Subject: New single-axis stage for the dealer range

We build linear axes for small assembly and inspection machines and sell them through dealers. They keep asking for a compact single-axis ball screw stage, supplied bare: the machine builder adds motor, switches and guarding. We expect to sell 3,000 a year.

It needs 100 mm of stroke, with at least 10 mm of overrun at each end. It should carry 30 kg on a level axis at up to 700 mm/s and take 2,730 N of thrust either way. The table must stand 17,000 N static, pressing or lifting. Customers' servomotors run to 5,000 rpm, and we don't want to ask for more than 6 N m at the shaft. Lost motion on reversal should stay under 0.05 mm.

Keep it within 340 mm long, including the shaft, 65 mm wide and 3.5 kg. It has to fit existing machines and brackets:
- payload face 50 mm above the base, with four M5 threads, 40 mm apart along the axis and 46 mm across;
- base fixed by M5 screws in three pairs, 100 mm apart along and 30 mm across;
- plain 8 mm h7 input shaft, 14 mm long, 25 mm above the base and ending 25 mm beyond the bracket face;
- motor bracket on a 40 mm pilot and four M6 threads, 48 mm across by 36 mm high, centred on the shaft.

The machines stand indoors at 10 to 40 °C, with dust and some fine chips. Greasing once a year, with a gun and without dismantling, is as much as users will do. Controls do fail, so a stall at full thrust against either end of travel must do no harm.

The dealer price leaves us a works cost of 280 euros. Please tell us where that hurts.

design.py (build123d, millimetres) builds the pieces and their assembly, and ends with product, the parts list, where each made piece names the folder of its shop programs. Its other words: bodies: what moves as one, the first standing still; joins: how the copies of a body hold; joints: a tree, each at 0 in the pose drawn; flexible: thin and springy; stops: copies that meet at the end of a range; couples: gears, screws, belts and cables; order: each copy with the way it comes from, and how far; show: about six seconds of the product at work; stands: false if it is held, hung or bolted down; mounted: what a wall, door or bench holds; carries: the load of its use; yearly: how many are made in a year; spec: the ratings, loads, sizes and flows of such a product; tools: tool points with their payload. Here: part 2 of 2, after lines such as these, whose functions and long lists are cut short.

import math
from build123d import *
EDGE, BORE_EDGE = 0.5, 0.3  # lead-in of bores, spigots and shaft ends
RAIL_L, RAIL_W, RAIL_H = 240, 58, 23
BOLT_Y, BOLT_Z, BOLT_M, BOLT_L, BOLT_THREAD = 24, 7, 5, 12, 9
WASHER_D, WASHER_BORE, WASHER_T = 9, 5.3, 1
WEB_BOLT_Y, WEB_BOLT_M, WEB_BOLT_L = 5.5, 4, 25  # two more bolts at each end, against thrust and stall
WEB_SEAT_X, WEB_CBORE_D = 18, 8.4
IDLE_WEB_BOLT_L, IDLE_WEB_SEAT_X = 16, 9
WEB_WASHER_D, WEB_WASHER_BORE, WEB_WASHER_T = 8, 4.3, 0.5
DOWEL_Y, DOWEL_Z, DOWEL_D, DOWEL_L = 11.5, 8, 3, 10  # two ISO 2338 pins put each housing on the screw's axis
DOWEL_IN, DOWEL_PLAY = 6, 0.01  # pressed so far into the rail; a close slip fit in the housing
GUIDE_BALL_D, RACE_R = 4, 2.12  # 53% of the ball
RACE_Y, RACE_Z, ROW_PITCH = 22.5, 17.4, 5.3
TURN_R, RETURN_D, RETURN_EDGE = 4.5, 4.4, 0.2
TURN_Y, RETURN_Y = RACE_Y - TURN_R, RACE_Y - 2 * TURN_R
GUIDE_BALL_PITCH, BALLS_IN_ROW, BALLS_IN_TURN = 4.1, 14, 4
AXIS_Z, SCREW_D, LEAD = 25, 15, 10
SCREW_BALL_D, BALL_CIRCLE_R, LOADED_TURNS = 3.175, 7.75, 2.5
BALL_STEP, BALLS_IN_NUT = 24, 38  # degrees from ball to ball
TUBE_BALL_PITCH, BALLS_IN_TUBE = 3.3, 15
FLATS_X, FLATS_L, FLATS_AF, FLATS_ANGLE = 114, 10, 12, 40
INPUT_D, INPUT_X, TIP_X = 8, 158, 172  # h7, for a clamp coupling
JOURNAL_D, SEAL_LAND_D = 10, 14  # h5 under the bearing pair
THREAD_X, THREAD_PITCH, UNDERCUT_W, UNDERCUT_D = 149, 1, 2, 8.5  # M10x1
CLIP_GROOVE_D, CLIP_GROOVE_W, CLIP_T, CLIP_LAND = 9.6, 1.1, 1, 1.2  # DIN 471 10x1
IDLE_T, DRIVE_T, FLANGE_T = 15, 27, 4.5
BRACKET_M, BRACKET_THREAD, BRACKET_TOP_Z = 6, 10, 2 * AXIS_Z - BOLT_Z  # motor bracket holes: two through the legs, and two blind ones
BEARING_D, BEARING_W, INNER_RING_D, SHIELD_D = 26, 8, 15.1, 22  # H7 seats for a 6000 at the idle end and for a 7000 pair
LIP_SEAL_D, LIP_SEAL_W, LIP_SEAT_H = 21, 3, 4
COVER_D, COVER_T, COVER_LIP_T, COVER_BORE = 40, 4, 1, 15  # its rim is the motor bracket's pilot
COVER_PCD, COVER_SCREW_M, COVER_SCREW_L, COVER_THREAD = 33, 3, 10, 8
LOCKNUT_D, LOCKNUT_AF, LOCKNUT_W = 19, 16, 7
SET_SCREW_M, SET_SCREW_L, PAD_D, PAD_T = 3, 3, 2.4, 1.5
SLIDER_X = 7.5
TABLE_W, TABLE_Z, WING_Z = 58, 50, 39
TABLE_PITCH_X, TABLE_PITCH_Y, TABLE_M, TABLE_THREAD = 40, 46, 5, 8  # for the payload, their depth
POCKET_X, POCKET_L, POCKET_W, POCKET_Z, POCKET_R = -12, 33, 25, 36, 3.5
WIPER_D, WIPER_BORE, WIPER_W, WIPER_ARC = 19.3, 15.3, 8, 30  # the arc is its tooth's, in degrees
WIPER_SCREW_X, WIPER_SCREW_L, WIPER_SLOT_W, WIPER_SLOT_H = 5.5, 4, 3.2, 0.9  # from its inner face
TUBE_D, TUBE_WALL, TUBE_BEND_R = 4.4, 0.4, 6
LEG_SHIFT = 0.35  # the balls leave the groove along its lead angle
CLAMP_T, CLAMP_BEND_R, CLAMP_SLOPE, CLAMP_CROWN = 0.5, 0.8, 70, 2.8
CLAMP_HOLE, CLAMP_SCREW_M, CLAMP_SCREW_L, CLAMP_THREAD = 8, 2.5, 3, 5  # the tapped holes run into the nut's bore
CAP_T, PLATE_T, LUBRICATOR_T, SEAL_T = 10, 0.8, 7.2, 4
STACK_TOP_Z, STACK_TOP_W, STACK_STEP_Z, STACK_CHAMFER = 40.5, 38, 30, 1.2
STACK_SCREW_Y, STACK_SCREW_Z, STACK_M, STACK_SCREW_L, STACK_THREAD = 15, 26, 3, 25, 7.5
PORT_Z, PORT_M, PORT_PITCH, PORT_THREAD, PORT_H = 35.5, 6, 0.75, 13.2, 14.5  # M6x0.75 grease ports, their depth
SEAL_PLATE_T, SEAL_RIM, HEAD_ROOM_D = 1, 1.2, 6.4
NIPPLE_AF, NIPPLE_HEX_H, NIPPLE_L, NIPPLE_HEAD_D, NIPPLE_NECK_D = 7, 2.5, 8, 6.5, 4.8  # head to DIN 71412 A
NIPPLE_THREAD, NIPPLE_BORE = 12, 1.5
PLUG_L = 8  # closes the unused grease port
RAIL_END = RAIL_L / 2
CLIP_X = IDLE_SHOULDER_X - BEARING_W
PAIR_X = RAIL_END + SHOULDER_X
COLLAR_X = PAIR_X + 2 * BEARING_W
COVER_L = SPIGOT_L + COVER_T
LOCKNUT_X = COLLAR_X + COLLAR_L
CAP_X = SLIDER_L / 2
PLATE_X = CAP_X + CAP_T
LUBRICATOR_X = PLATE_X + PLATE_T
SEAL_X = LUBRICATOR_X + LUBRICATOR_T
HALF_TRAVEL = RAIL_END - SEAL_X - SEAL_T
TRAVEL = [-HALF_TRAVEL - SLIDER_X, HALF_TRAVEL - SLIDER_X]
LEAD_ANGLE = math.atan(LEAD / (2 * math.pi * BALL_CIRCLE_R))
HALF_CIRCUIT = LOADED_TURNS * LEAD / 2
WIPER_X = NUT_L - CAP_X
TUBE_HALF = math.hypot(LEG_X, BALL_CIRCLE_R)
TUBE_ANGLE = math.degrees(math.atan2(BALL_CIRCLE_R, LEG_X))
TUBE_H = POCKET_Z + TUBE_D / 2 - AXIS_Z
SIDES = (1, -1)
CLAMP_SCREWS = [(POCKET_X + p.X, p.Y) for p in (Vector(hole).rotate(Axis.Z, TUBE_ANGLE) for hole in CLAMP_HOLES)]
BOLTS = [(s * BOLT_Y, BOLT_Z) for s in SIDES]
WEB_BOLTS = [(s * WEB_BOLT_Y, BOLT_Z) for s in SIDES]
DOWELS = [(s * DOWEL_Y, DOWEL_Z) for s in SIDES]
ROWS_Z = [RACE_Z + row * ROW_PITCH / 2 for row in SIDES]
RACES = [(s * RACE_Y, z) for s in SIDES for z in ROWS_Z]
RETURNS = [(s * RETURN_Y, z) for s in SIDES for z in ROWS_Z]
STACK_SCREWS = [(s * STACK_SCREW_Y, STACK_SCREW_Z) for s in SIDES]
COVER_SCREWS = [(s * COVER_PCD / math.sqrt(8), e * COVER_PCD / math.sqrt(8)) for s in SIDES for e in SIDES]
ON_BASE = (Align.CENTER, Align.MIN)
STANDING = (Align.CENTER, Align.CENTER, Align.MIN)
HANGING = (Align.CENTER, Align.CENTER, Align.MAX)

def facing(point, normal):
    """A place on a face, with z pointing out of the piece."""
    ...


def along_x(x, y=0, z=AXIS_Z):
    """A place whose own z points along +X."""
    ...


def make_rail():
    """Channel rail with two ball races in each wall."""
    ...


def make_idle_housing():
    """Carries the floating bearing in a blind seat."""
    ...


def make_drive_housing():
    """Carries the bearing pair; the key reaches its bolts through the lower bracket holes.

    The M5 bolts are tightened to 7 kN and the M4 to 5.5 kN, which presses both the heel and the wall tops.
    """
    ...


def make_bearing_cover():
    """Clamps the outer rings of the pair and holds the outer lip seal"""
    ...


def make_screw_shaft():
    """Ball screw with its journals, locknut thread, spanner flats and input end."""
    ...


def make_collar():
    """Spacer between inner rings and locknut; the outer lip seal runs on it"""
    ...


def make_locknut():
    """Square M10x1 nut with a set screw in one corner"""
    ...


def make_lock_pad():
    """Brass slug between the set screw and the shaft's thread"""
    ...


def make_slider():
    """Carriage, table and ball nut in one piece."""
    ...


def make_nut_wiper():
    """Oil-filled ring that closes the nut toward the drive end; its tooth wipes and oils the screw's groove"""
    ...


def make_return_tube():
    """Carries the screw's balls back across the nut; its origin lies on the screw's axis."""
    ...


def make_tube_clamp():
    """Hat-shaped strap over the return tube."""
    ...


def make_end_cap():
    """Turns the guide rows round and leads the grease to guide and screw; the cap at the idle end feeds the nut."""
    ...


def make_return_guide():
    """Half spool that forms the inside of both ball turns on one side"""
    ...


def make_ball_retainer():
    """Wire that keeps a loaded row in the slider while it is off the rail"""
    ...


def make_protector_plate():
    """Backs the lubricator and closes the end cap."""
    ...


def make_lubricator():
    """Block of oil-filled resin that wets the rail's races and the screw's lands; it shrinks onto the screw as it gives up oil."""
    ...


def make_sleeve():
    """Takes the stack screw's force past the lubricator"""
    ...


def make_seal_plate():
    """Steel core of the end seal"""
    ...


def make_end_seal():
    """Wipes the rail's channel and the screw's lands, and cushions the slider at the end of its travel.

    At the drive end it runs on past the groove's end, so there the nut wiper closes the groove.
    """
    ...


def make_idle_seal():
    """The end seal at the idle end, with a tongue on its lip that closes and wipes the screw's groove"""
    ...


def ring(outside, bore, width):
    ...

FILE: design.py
def outer_ring():
    with BuildPart() as part:
        add(ring(BEARING_D, SHIELD_D, BEARING_W))
        with Locations((0, 0, 0.3)):
            add(ring(SHIELD_D, INNER_RING_D + 0.1, BEARING_W - 0.6))
    return part.part


def cap_screw(m, length, head_d, key):
    """ISO 4762."""
    with BuildPart() as screw:
        Cylinder(head_d / 2, m, align=STANDING)
        Cylinder(m / 2, length, align=HANGING)
        ends = screw.edges().filter_by(GeomType.CIRCLE).sort_by(Axis.Z)
        chamfer([ends[0], ends[-1]], m / 10)
        with BuildSketch(Plane.XY.offset(m)):
            RegularPolygon(key / 2, 6, major_radius=False)
        extrude(amount=-0.55 * m, mode=Mode.SUBTRACT)
    return screw.part


def pan_screw(m, length, head_d, head_h):
    """ISO 7045."""
    with BuildPart() as screw:
        Cylinder(head_d / 2, head_h, align=STANDING)
        fillet(screw.edges().sort_by(Axis.Z)[-1], head_h / 2)
        Cylinder(m / 2, length, align=HANGING)
        chamfer(screw.edges().sort_by(Axis.Z)[0], m / 10)
        with BuildSketch(Plane.XY.offset(head_h)):
            Rectangle(m, m / 5)
            Rectangle(m / 5, m)
        extrude(amount=-0.6 * head_h, mode=Mode.SUBTRACT)
    return screw.part


def make_housing_bolt():
    return cap_screw(BOLT_M, BOLT_L, head_d=8.5, key=4)


def make_web_bolt():
    return cap_screw(WEB_BOLT_M, WEB_BOLT_L, head_d=7, key=3)


def make_idle_web_bolt():
    return cap_screw(WEB_BOLT_M, IDLE_WEB_BOLT_L, head_d=7, key=3)


def make_cover_screw():
    return cap_screw(COVER_SCREW_M, COVER_SCREW_L, head_d=5.5, key=2.5)


def make_stack_screw():
    """ISO 7380: its low head stays under the seal's face when the seal cushions an overrun."""
    head_r, head_h, key = 2.85, 1.65, 2
    with BuildPart() as screw:
        with BuildSketch(Plane.XZ):
            with BuildLine():
                Polyline((0.6 * key, head_h), (0, head_h), (0, 0), (head_r, 0), (head_r, 0.25))
                RadiusArc((head_r, 0.25), (0.6 * key, head_h), -head_r)
            make_face()
        revolve(axis=Axis.Z)
        Cylinder(STACK_M / 2, STACK_SCREW_L, align=HANGING)
        chamfer(screw.edges().sort_by(Axis.Z)[0], STACK_M / 10)
        with BuildSketch(Plane.XY.offset(head_h)):
            RegularPolygon(key / 2, 6, major_radius=False)
        extrude(amount=-0.6 * head_h, mode=Mode.SUBTRACT)
    return screw.part


def make_clamp_screw():
    return pan_screw(CLAMP_SCREW_M, CLAMP_SCREW_L, head_d=5, head_h=2.1)


def set_screw(length, m=SET_SCREW_M):
    """ISO 4026."""
    with BuildPart() as screw:
        Cylinder(m / 2, length, align=HANGING)
        chamfer(screw.edges().sort_by(Axis.Z)[0], m / 10)
        with BuildSketch():
            RegularPolygon(m / 4, 6, major_radius=False)
        extrude(amount=-0.4 * length, mode=Mode.SUBTRACT)
    return screw.part


def make_set_screw():
    return set_screw(SET_SCREW_L)


def make_wiper_screw():
    return set_screw(WIPER_SCREW_L)


def make_port_plug():
    """Shaped like a set screw, with the grease port's fine thread"""
    return set_screw(PLUG_L, PORT_M)


def make_washer():
    return ring(WASHER_D, WASHER_BORE, WASHER_T)


def make_web_washer():
    return ring(WEB_WASHER_D, WEB_WASHER_BORE, WEB_WASHER_T)


def make_dowel():
    with BuildPart() as pin:
        Cylinder(DOWEL_D / 2, DOWEL_L, align=STANDING)
        chamfer(pin.edges().filter_by(GeomType.CIRCLE), BORE_EDGE)
    return pin.part


def make_idle_bearing_inner():
    return ring(INNER_RING_D, JOURNAL_D, BEARING_W)


def make_idle_bearing_outer():
    return outer_ring()


def make_thrust_bearing_inner():
    return ring(INNER_RING_D, JOURNAL_D, BEARING_W)


def make_thrust_bearing_outer():
    return outer_ring()


def make_lip_seal():
    """Drawn as fitted; as sold, rim and lip have their own interference"""
    rim, lip = LIP_SEAL_D / 2, SEAL_LAND_D / 2
    with BuildPart() as seal:
        with BuildSketch(Plane.XZ):
            Polygon((lip + 1, 0), (rim, 0), (rim, LIP_SEAL_W), (rim - 1, LIP_SEAL_W), (rim - 1, 1), (lip + 1.5, 1),
                    (lip + 0.5, 2.5), (lip, 2.5), (lip, 2), align=None)
        revolve(axis=Axis.Z)
    return seal.part


def make_retaining_ring():
    """DIN 471 10x1."""
    with BuildPart() as clip:
        with BuildSketch():
            with Locations((0, -0.4)):
                Circle(CLIP_GROOVE_D / 2 + 1.4)
            with Locations(*[(s * 2, 6.2) for s in SIDES]):
                Circle(1.6)
                Circle(0.75, mode=Mode.SUBTRACT)
            Circle(CLIP_GROOVE_D / 2, mode=Mode.SUBTRACT)
            Rectangle(1.2, JOURNAL_D, align=ON_BASE, mode=Mode.SUBTRACT)
        extrude(amount=CLIP_T)
    return clip.part


def make_grease_nipple():
    head, neck, bore = NIPPLE_HEAD_D / 2, NIPPLE_NECK_D / 2, NIPPLE_BORE / 2
    with BuildPart() as nipple:
        with BuildSketch():
            RegularPolygon(NIPPLE_AF / 2, 6, major_radius=False)
        extrude(amount=NIPPLE_HEX_H)
        with BuildSketch(Plane.XZ):
            with BuildLine():
                Polyline((neck, NIPPLE_L), (0, NIPPLE_L), (0, NIPPLE_HEX_H), (head, NIPPLE_HEX_H), (neck, NIPPLE_HEX_H + 1), (neck, NIPPLE_L - head))
                ThreePointArc((neck, NIPPLE_L - head), (head, NIPPLE_L - head / 2), (neck, NIPPLE_L))
            make_face()
        revolve(axis=Axis.Z)
        Cylinder(PORT_M / 2, NIPPLE_THREAD, align=HANGING)
        Hole(bore)
        with Locations((0, 0, NIPPLE_L - 1)):
            Sphere(bore + 0.1)  # check ball
    return nipple.part


def make_guide_ball():
    with BuildPart() as ball:
        Sphere(GUIDE_BALL_D / 2)
    return ball.part


def make_nut_ball():
    with BuildPart() as ball:
        Sphere(SCREW_BALL_D / 2)
    return ball.part


# Ball circuits

def centred(count, pitch):
    return [(i - (count - 1) / 2) * pitch for i in range(count)]


def in_nut(angle):
    """A point of the loaded helix, so many degrees from its middle under the screw."""
    return Vector(LEAD * angle / 360, 0, -BALL_CIRCLE_R).rotate(Axis.X, angle)


def in_tube(run):
    """A point of the return tube's centre line, so far from its middle."""
    straight = TUBE_HALF - TUBE_BEND_R
    bend = min(max(abs(run) - straight, 0) / TUBE_BEND_R, math.pi / 2)
    leg = max(abs(run) - straight - TUBE_BEND_R * math.pi / 2, 0)
    reach = min(abs(run), straight) + TUBE_BEND_R * math.sin(bend)
    return Vector(math.copysign(reach, run), 0, TUBE_H - TUBE_BEND_R * (1 - math.cos(bend)) - leg).rotate(Axis.Z, TUBE_ANGLE)


def in_turn(angle, side, z=0):
    """A point of a turn's centre line in the end cap, so many radians from its crown toward the race."""
    return Vector(CAP_X + TURN_R * math.cos(angle), side * (TURN_Y + TURN_R * math.sin(angle)), z)


NUT_BALL_ANGLES = centred(BALLS_IN_NUT, BALL_STEP)
TUBE_BALL_RUNS = centred(BALLS_IN_TUBE, TUBE_BALL_PITCH)
ROW_XS = centred(BALLS_IN_ROW, GUIDE_BALL_PITCH)
TURN_STEP = 2 * math.asin(GUIDE_BALL_PITCH / 2 / TURN_R)
TURN_ANGLES = centred(BALLS_IN_TURN, TURN_STEP)
TURN_BALLS = [in_turn(angle, s, z) for angle in TURN_ANGLES for s in SIDES for z in ROWS_Z]
LOADED_BALLS = len(RACES) * BALLS_IN_ROW


if __name__ == "__main__":
    ends = [Rot(0, 0, 0), Rot(0, 0, 180)]  # drive end, idle end
    carriage = Pos(SLIDER_X, 0, 0)
    stacks = [carriage * end for end in ends]
    nut = carriage * Pos(POCKET_X, 0, AXIS_Z)
    wiper = carriage * Pos(WIPER_X, 0, AXIS_Z)
    spindle = Pos(0, 0, AXIS_Z) * Rot(FLATS_ANGLE, 0, 0)
    lock = spindle * Pos(LOCKNUT_X + LOCKNUT_W / 2, 0, JOURNAL_D / 2)

    housing_bolt, washer, cover_screw = make_housing_bolt(), make_washer(), make_cover_screw()
    thrust_inner, thrust_outer, lip_seal = make_thrust_bearing_inner(), make_thrust_bearing_outer(), make_lip_seal()
    end_cap, return_guide, retainer, plate = make_end_cap(), make_return_guide(), make_ball_retainer(), make_protector_plate()
    lubricator, sleeve, seal_plate, dowel = make_lubricator(), make_sleeve(), make_seal_plate(), make_dowel()
    stack_screw, clamp_screw, nipple = make_stack_screw(), make_clamp_screw(), make_grease_nipple()
    web_bolt, web_washer, guide_ball, nut_ball = make_web_bolt(), make_web_washer(), make_guide_ball(), make_nut_ball()
    idle_web_bolt, port_plug = make_idle_web_bolt(), make_port_plug()

    assembly = Compound(children=[
        Location((0, 0, 0)) * make_rail(),  # Rail-1
        Location((RAIL_END, 0, 0)) * make_drive_housing(),  # Drive housing-1
        Location((-RAIL_END, 0, 0), (0, 0, 180)) * make_idle_housing(),  # Idle housing-1
        *[end * along_x(RAIL_END + FLANGE_T, y, z) * washer for end in ends for y, z in BOLTS],  # Washer
        *[end * along_x(RAIL_END + FLANGE_T + WASHER_T, y, z) * housing_bolt for end in ends for y, z in BOLTS],  # Housing bolt
        *[along_x(RAIL_END + WEB_SEAT_X, y, z) * web_washer for y, z in WEB_BOLTS],  # Web washer
        *[along_x(RAIL_END + WEB_SEAT_X + WEB_WASHER_T, y, z) * web_bolt for y, z in WEB_BOLTS],  # Web bolt
        *[ends[1] * along_x(RAIL_END + IDLE_WEB_SEAT_X, y, z) * web_washer for y, z in WEB_BOLTS],  # Web washer
        *[ends[1] * along_x(RAIL_END + IDLE_WEB_SEAT_X + WEB_WASHER_T, y, z) * idle_web_bolt for y, z in WEB_BOLTS],  # Idle web bolt
        *[end * along_x(RAIL_END - DOWEL_IN, y, z) * dowel for end in ends for y, z in DOWELS],  # Dowel
        *[along_x(PAIR_X + i * BEARING_W) * thrust_outer for i in range(2)],  # Thrust bearing outer
        along_x(CLIP_X) * make_idle_bearing_outer(),  # Idle bearing outer-1
        along_x(COLLAR_X) * make_bearing_cover(),  # Bearing cover-1
        *[along_x(COLLAR_X + COVER_L, y, AXIS_Z + z) * cover_screw for y, z in COVER_SCREWS],  # Cover screw
        along_x(RAIL_END + LIP_SEAT_H - LIP_SEAL_W) * lip_seal,  # Lip seal-1
        facing((COLLAR_X + COVER_L - COVER_LIP_T, 0, AXIS_Z), (-1, 0, 0)) * lip_seal,  # Lip seal-2
        spindle * make_screw_shaft(),  # Screw shaft-1
        *[along_x(PAIR_X + i * BEARING_W) * thrust_inner for i in range(2)],  # Thrust bearing inner
        along_x(CLIP_X) * make_idle_bearing_inner(),  # Idle bearing inner-1
        along_x(CLIP_X - CLIP_T) * make_retaining_ring(),  # Retaining ring-1
        along_x(COLLAR_X) * make_collar(),  # Collar-1
        spindle * along_x(LOCKNUT_X, 0, 0) * make_locknut(),  # Locknut-1
        lock * make_lock_pad(),  # Lock pad-1
        lock * Pos(0, 0, PAD_T + SET_SCREW_L) * make_set_screw(),  # Set screw-1
        carriage * make_slider(),  # Slider-1
        wiper * make_nut_wiper(),  # Nut wiper-1
        wiper * facing((WIPER_SCREW_X, 0, WIPER_SLOT_H - WIPER_D / 2 - WIPER_SCREW_L), (0, 0, -1)) * make_wiper_screw(),  # Wiper screw-1
        nut * make_return_tube(),  # Return tube-1
        carriage * Location((POCKET_X, 0, POCKET_Z), (0, 0, TUBE_ANGLE)) * make_tube_clamp(),  # Tube clamp-1
        *[carriage * Pos(x, y, POCKET_Z + CLAMP_T) * clamp_screw for x, y in CLAMP_SCREWS],  # Clamp screw
        *[nut * Pos(in_nut(angle)) * nut_ball for angle in NUT_BALL_ANGLES],  # Nut ball
        *[nut * Pos(in_tube(run)) * nut_ball for run in TUBE_BALL_RUNS],  # Nut ball
        *[carriage * Pos(x, y, z) * guide_ball for lines in (RACES, RETURNS) for x in ROW_XS for y, z in lines],  # Guide ball
        *[stack * Pos(point) * guide_ball for stack in stacks for point in TURN_BALLS],  # Guide ball
        *[stack * Pos(CAP_X, 0, 0) * end_cap for stack in stacks],  # End cap
        *[stack * Pos(CAP_X, s * TURN_Y, RACE_Z) * return_guide for stack in stacks for s in SIDES],  # Return guide
        *[stack * Pos(0, 0, z) * retainer for stack in stacks for z in ROWS_Z],  # Ball retainer
        *[stack * Pos(PLATE_X, 0, 0) * plate for stack in stacks],  # Protector plate
        *[stack * Pos(LUBRICATOR_X, 0, 0) * lubricator for stack in stacks],  # Lubricator
        *[stack * along_x(LUBRICATOR_X, y, z) * sleeve for stack in stacks for y, z in STACK_SCREWS],  # Sleeve
        *[stack * Pos(SEAL_X, 0, 0) * seal_plate for stack in stacks],  # Seal plate
        stacks[0] * Pos(SEAL_X, 0, 0) * make_end_seal(),  # End seal-1
        stacks[1] * Pos(SEAL_X, 0, 0) * make_idle_seal(),  # Idle seal-1
        *[stack * along_x(SEAL_X + SEAL_PLATE_T, y, z) * stack_screw for stack in stacks for y, z in STACK_SCREWS],  # Stack screw
        *[stack * facing((CAP_X + CAP_T / 2, s * STACK_TOP_W / 2, PORT_Z), (0, s, 0)) * nipple for stack, s in zip(stacks, SIDES)],  # Grease nipple
        *[stack * facing((CAP_X + CAP_T / 2, -s * (STACK_TOP_W / 2 - EDGE), PORT_Z), (0, -s, 0)) * port_plug for stack, s in zip(stacks, SIDES)],  # Port plug
    ])


def copies(name, first, count=1):
    return [f"{name}-{first + i}" for i in range(count)]


def put(names, way, travel):
    return {"put": names, "from": list(way), "travel": travel}


def wind(names, way, travel):
    """Screwed on along the groove."""
    return {**put(names, way, travel), "lead": LEAD, "at": [0, 0, AXIS_Z]}


def load_nut():
    """Each ball drops through the tube hole at the drive end and is wound in along the groove."""
    return [{"put": [f"Nut ball-{i}"], "lead": LEAD, "at": [0, 0, AXIS_Z],
             "path": [[HALF_CIRCUIT - in_nut(angle).X, 0, 0], [LEG_SHIFT, 0, LEG_SHIFT / math.tan(LEAD_ANGLE)], [0, 0, 40]]}
            for i, angle in enumerate(NUT_BALL_ANGLES, 1)]


def load_tube():
    """The other balls are pushed into the greased tube from one end."""
    steps = []
    for i, run in enumerate(TUBE_BALL_RUNS):
        way = [in_tube(run + k * TUBE_BALL_PITCH / 2) for k in range(2 * (BALLS_IN_TUBE - i) + 1)]
        steps.append({"put": [f"Nut ball-{BALLS_IN_NUT + 1 + i}"], "path": [list(b - a) for a, b in zip(way, way[1:])] + [[0, 0, -10]]})
    return steps


def fit_cap(n, out):
    """End cap n takes its nipple, plug and return guides, and goes on over the screw's end with its turns empty."""
    return [{"group": f"cap {n}", "steps": [{"put": [f"End cap-{n}"]}, put([f"Grease nipple-{n}"], (0, 1, 0), 25),
                                            put([f"Port plug-{n}"], (0, -1, 0), 25),
                                            put(copies("Return guide", 2 * n - 1, 2), (-out, 0, 0), 15)]},
            put([f"@cap {n}"], (out, 0, 0), 160)]


def load_returns():
    """The four return bores are filled from the idle end."""
    return [put(copies("Guide ball", LOADED_BALLS + 1 + i, len(RETURNS)), IDLE_END, 180) for i in reversed(range(0, LOADED_BALLS, len(RETURNS)))]


def load_turns(n, out, flank):
    """Both turns of end cap n on one flank are filled: the balls go in at the ends of the greased races and are pushed round, deepest first."""
    side, steps = out * flank, []
    first = 2 * LOADED_BALLS + (n - 1) * len(TURN_BALLS) + SIDES.index(side) * len(ROWS_Z) + 1
    for i, angle in enumerate(TURN_ANGLES):
        way = [*[in_turn(angle + k * TURN_STEP / 2, side) for k in range(2 * (BALLS_IN_TURN - i) - 1)], Vector(ROW_XS[-1], side * RACE_Y)]
        steps.append({"put": copies("Guide ball", first + i * len(RACES), len(ROWS_Z)),
                      "path": [list(out * (b - a)) for a, b in zip(way, way[1:])] + [[0, flank * 15, 0]]})
    return steps


def load_races(n, side):
    """The turns and both races of one flank are filled; the retainers' hooks spring over the caps, and the plates then shut them in."""
    return [*load_turns(1, 1, side), *load_turns(2, -1, side),
            *[put(copies("Guide ball", 2 * n - 1 + i, 2), (0, side, 0), 15) for i in range(0, LOADED_BALLS, len(RACES))],
            put(copies("Ball retainer", 2 * n - 1, 2), (0, side, 0), 25)]


def fit_stack(n, out, seal, fit):
    """Plate, lubricator and seal follow on end cap n."""
    way = (out, 0, 0)
    return [put([f"Protector plate-{n}"], way, 150), put([f"Lubricator-{n}"], way, 150), put(copies("Sleeve", 2 * n - 1, 2), way, 150),
            {"group": f"seal {n}", "steps": [{"put": [f"Seal plate-{n}"]}, put([seal], way, 10)]},  # the rubber is moulded on
            fit([f"@seal {n}"], way, 150), put(copies("Stack screw", 2 * n - 1, 2), way, 160)]


def made(folder, material, finish, **more):
    return {"folder": folder, "material": material, "finish": finish, **more}


DRIVE_END, IDLE_END, ABOVE = (1, 0, 0), (-1, 0, 0), (0, 0, 1)
THRUST = 2730  # N, the limit of the support bearings
GUIDE_RATING = 17000  # N, static, pressing or lifting: 3800 MPa under each of 28 balls; the rail's races, at 56 HRC, dent from about 4000
PAYLOAD = 30
MM_A_DEGREE = -LEAD / 360
THRUST_BEARING = "angular contact ball bearing 7000A 10x26x8, matched pair"

product = {
    "name": "Ball screw linear stage, 58 mm rail, 10 mm lead, 100 mm stroke",
    "yearly": 3000,
    "pieces": {
        "Rail": made("rail", "alloy steel 42CrMo4", "blackened steel"),
        "Drive housing": made("drive_housing", "aluminium A356", "#26272b paint"),  # both housings are A356-T6
        "Idle housing": made("idle_housing", "aluminium A356", "#26272b paint"),
        "Bearing cover": made("bearing_cover", "free-cutting steel 11SMnPb30", "blackened steel"),
        "Screw shaft": made("screw_shaft", "hardened shaft steel", "steel",  # ball screw bar, 58 to 62 HRC to 2 deep
                            threads=[{"male": True, "d": JOURNAL_D, "pitch": THREAD_PITCH, "from": [INPUT_X, 0, 0], "to": [THREAD_X, 0, 0]}]),
        "Collar": made("collar", "steel C45", "steel"),
        "Locknut": made("locknut", "steel C45", "blackened steel",
                        threads=[{"male": False, "d": JOURNAL_D, "pitch": THREAD_PITCH, "from": [0, 0, 0], "to": [0, 0, LOCKNUT_W]}]),
        "Lock pad": made("lock_pad", "brass C360", "brass"),
        "Slider": made("slider", "case-hardening steel 16MnCr5", "blackened steel"),
        "Return tube": made("return_tube", "stainless steel 304", "stainless steel"),
        "Tube clamp": made("tube_clamp", "stainless steel 304", "stainless steel", flexible=True),
        "End cap": made("end_cap", "acetal (POM)", "black plastic"),
        "Return guide": made("return_guide", "acetal (POM)", "black plastic"),
        "Ball retainer": made("ball_retainer", "stainless spring steel 301", "stainless steel", flexible=True),
        "Protector plate": made("protector_plate", "stainless steel 304", "stainless steel"),
        "Lubricator": made("lubricator", "LDPE", "#b4bd6c plastic"),
        "Nut wiper": made("nut_wiper", "LDPE", "#b4bd6c plastic"),
        "Sleeve": made("sleeve", "stainless steel 304", "stainless steel"),
        "Seal plate": made("seal_plate", "steel DC01", "blackened steel"),  # phosphated
        "End seal": made("end_seal", "rubber NBR", "black rubber"),
        "Idle seal": made("idle_seal", "rubber NBR", "black rubber"),
        "Guide ball": {"bought": f"BALL {GUIDE_BALL_D}"},
        "Nut ball": {"bought": f"BALL {SCREW_BALL_D}"},
        "Thrust bearing inner": {"bought": THRUST_BEARING, "material": "bearing steel 100Cr6", "finish": "steel", "grams": 6},
        "Thrust bearing outer": {"bought": THRUST_BEARING, "material": "bearing steel 100Cr6", "finish": "steel", "grams": 13},
        "Idle bearing inner": {"bought": "BEARING 6000"},
        "Idle bearing outer": {"bought": "BEARING 6000", "finish": "blackened steel"},
        "Lip seal": {"bought": "shaft seal G 14x21x3", "material": "rubber NBR", "finish": "black rubber", "grams": 1},
        "Retaining ring": {"bought": "circlip DIN471 10x1", "material": "spring steel", "finish": "blackened steel", "grams": 0.4, "flexible": True},
        "Grease nipple": {"bought": "grease nipple M6x0.75, straight, long thread", "material": "brass", "finish": "chrome", "grams": 4.5,
                          "threads": [{"male": True, "d": PORT_M, "pitch": PORT_PITCH, "from": [0, 0, 0], "to": [0, 0, -NIPPLE_THREAD]}]},
        "Port plug": {"bought": f"threaded plug M{PORT_M}x{PORT_PITCH}x{PLUG_L}, hexagon socket", "material": "steel", "finish": "blackened steel", "grams": 1.5,
                      "threads": [{"male": True, "d": PORT_M, "pitch": PORT_PITCH, "from": [0, 0, 0], "to": [0, 0, -PLUG_L]}]},
        # Socket cap screws are class 12.9, and every screw goes in with medium thread locker, which is not listed as a join
        "Housing bolt": {"bought": f"ISO4762 M{BOLT_M}x{BOLT_L}", "finish": "blackened steel"},
        "Web bolt": {"bought": f"ISO4762 M{WEB_BOLT_M}x{WEB_BOLT_L}", "finish": "blackened steel"},
        "Idle web bolt": {"bought": f"ISO4762 M{WEB_BOLT_M}x{IDLE_WEB_BOLT_L}", "finish": "blackened steel"},
        "Washer": {"bought": "small washer ISO 7092 M5", "material": "steel", "finish": "blackened steel", "grams": 0.3},
        "Web washer": {"bought": "small washer ISO 7092 M4", "material": "steel", "finish": "blackened steel", "grams": 0.14},
        "Dowel": {"bought": f"ISO2338 {DOWEL_D}x{DOWEL_L}"},
        "Cover screw": {"bought": f"ISO4762 M{COVER_SCREW_M}x{COVER_SCREW_L}", "finish": "blackened steel"},
        "Stack screw": {"bought": f"ISO7380 M{STACK_M}x{STACK_SCREW_L}"},
        "Clamp screw": {"bought": f"ISO7045 M{CLAMP_SCREW_M}x{CLAMP_SCREW_L}"},
        "Set screw": {"bought": f"ISO4026 M{SET_SCREW_M}x{SET_SCREW_L}"},
        "Wiper screw": {"bought": f"ISO4026 M{SET_SCREW_M}x{WIPER_SCREW_L}"},
    },
    "bodies": {
        "frame": ["Rail-1"],
        "screw": ["Screw shaft-1", *copies("Thrust bearing inner", 1, 2), "Idle bearing inner-1", "Retaining ring-1", "Collar-1",
                  "Locknut-1", "Lock pad-1", "Set screw-1"],
        "slider": ["Slider-1", "Return tube-1", "Tube clamp-1", "Nut wiper-1", "Wiper screw-1", "End seal-1", "Idle seal-1",
                   *copies("Nut ball", 1, BALLS_IN_NUT + BALLS_IN_TUBE), *copies("Guide ball", 1, 2 * LOADED_BALLS + 2 * len(TURN_BALLS)),
                   *[copy for name in ("Clamp screw", "End cap", "Protector plate", "Lubricator", "Seal plate", "Grease nipple", "Port plug")
                     for copy in copies(name, 1, 2)],
                   *[copy for name in ("Return guide", "Ball retainer", "Sleeve", "Stack screw") for copy in copies(name, 1, 4)]],
    },
    "joins": [
        ["Lip seal-1", "Drive housing-1", "press"],
        ["Lip seal-2", "Bearing cover-1", "press"],
        ["Idle bearing inner-1", "Screw shaft-1", "press"],
        *[[dowel, "Rail-1", "press"] for dowel in copies("Dowel", 1, 4)],
        ["End seal-1", "Seal plate-1", "overmould"],
        ["Idle seal-1", "Seal plate-2", "overmould"],
    ],
    "joints": [
        {"name": "input", "type": "hinge", "on": "frame", "moves": "screw", "at": [PAIR_X + BEARING_W, 0, AXIS_Z], "axis": [1, 0, 0],
         "range": sorted(x / MM_A_DEGREE for x in TRAVEL)},
        {"name": "travel", "type": "slide", "on": "frame", "moves": "slider", "at": [SLIDER_X, 0, RACE_Z], "axis": [1, 0, 0], "range": TRAVEL},
    ],
    "couples": [{"follows": "travel", "drive": "input", "ratio": MM_A_DEGREE, "between": [f"Nut ball-{BALLS_IN_NUT // 2}", "Screw shaft-1"]}],
    "stops": [{"joint": "travel", "at": TRAVEL[0], "between": ["Idle seal-1", "Idle housing-1"]},
              {"joint": "travel", "at": TRAVEL[1], "between": ["End seal-1", "Drive housing-1"]}],
    # Sold as a bare axis: motor, coupling, sensors, cables and the guard over the slider's pinch points belong to the user's machine.
    "tools": [{"on": "Slider-1", "at": [SLIDER_X, 0, TABLE_Z], "payload_kg": PAYLOAD}],
    "carries": [{"on": ["Slider-1"], "newtons": 10 * PAYLOAD}],

    "order": [
        {"put": ["Rail-1"]},
        put(copies("Dowel", 1, 2), DRIVE_END, 15),
        put(copies("Dowel", 3, 2), IDLE_END, 15),
        {"group": "carriage", "steps": [
            {"put": ["Slider-1"]},
            put(["Nut wiper-1"], DRIVE_END, 35),
            put(["Wiper screw-1"], (0, 0, -1), 15),
            wind(["Screw shaft-1"], DRIVE_END, 180),
            *load_nut(),
            {"group": "tube", "steps": [{"put": ["Return tube-1"]}, *load_tube()]},
            put(["@tube"], ABOVE, 35),
            put(["Tube clamp-1"], ABOVE, 25),
            put(copies("Clamp screw", 1, 2), ABOVE, 25),
            *fit_cap(1, 1),
            *load_returns(),
            *fit_cap(2, -1),
            *load_races(1, 1),
            *load_races(2, -1),
            *fit_stack(1, 1, "End seal-1", put),
            *fit_stack(2, -1, "Idle seal-1", wind),
        ]},
        put(["@carriage"], DRIVE_END, 260),
        {"group": "support", "steps": [
            {"put": ["Drive housing-1"]},
            put(["Lip seal-1"], IDLE_END, 10),
            *[put([f"Thrust bearing outer-{n}", f"Thrust bearing inner-{n}"], DRIVE_END, 30) for n in (1, 2)],
        ]},
        put(["@support"], DRIVE_END, 60),
        *[step for n, side in zip((1, 2), SIDES) for step in (
            {"group": f"bolt {n}", "steps": [{"put": [f"Housing bolt-{n}"]}, put([f"Washer-{n}"], IDLE_END, 15)]},
            {"put": [f"@bolt {n}"], "path": [[BOLT_L - WASHER_T + 0.2, 0, 0], [0, side * 20, 0]]})],
        *[step for n in (1, 2) for step in (
            {"group": f"web bolt {n}", "steps": [{"put": [f"Web bolt-{n}"]}, put([f"Web washer-{n}"], IDLE_END, 30)]},
            put([f"@web bolt {n}"], DRIVE_END, 45))],
        {"group": "cover", "steps": [{"put": ["Bearing cover-1"]}, put(["Lip seal-2"], IDLE_END, 15)]},
        put(["@cover"], DRIVE_END, 40),
        put(copies("Cover screw", 1, 4), DRIVE_END, 40),
        put(["Collar-1"], DRIVE_END, 40),
        put(["Locknut-1"], DRIVE_END, 30),  # against a spanner on the screw's flats
        *[put([name], Vector(ABOVE).rotate(Axis.X, FLATS_ANGLE), 40) for name in ("Lock pad-1", "Set screw-1")],
        put(["Idle bearing inner-1", "Idle bearing outer-1"], IDLE_END, 20),
        put(["Retaining ring-1"], IDLE_END, 10),
        put(["Idle housing-1"], IDLE_END, 20),
        put(copies("Washer", 3, 2), IDLE_END, 20),
        put(copies("Housing bolt", 3, 2), IDLE_END, 30),
        put(copies("Web washer", 3, 2), IDLE_END, 20),
        put(copies("Idle web bolt", 1, 2), IDLE_END, 30),
    ],
    "show": [{"move": {"input": (TRAVEL[1] - 2) / MM_A_DEGREE}, "seconds": 1.5},
             {"move": {"input": (TRAVEL[0] + 2) / MM_A_DEGREE}, "seconds": 3},
             {"move": {"input": 0}, "seconds": 1.5}],
    "spec": {
        "size": [TIP_X + RAIL_END + IDLE_T, RAIL_W, TABLE_Z],
        "grams": 3000,
        "mates": [["Slider-1", f"M{TABLE_M}"], ["Drive housing-1", f"M{BRACKET_M}"]],
        # The user's motor must give about 5 N m for the full thrust, and hold the axis: the screw can be back-driven.
        "work": [{"drive": "input", "by": "motor", "out": "travel", "travel": 2 * HALF_TRAVEL, "newtons": THRUST}],
        "loads": [{"on": "Slider-1", "newtons": THRUST, "way": [1, 0, 0], "at": [SLIDER_X, 0, AXIS_Z]},
                  *[{"on": "Slider-1", "newtons": GUIDE_RATING, "way": [0, 0, s], "at": [SLIDER_X, 0, TABLE_Z]} for s in SIDES],
                  {"on": "Bearing cover-1", "newtons": THRUST, "way": [1, 0, 0], "at": [COLLAR_X, 0, AXIS_Z]}],
    },
    "stands": False,
    "mounted": ["Rail-1"],
}
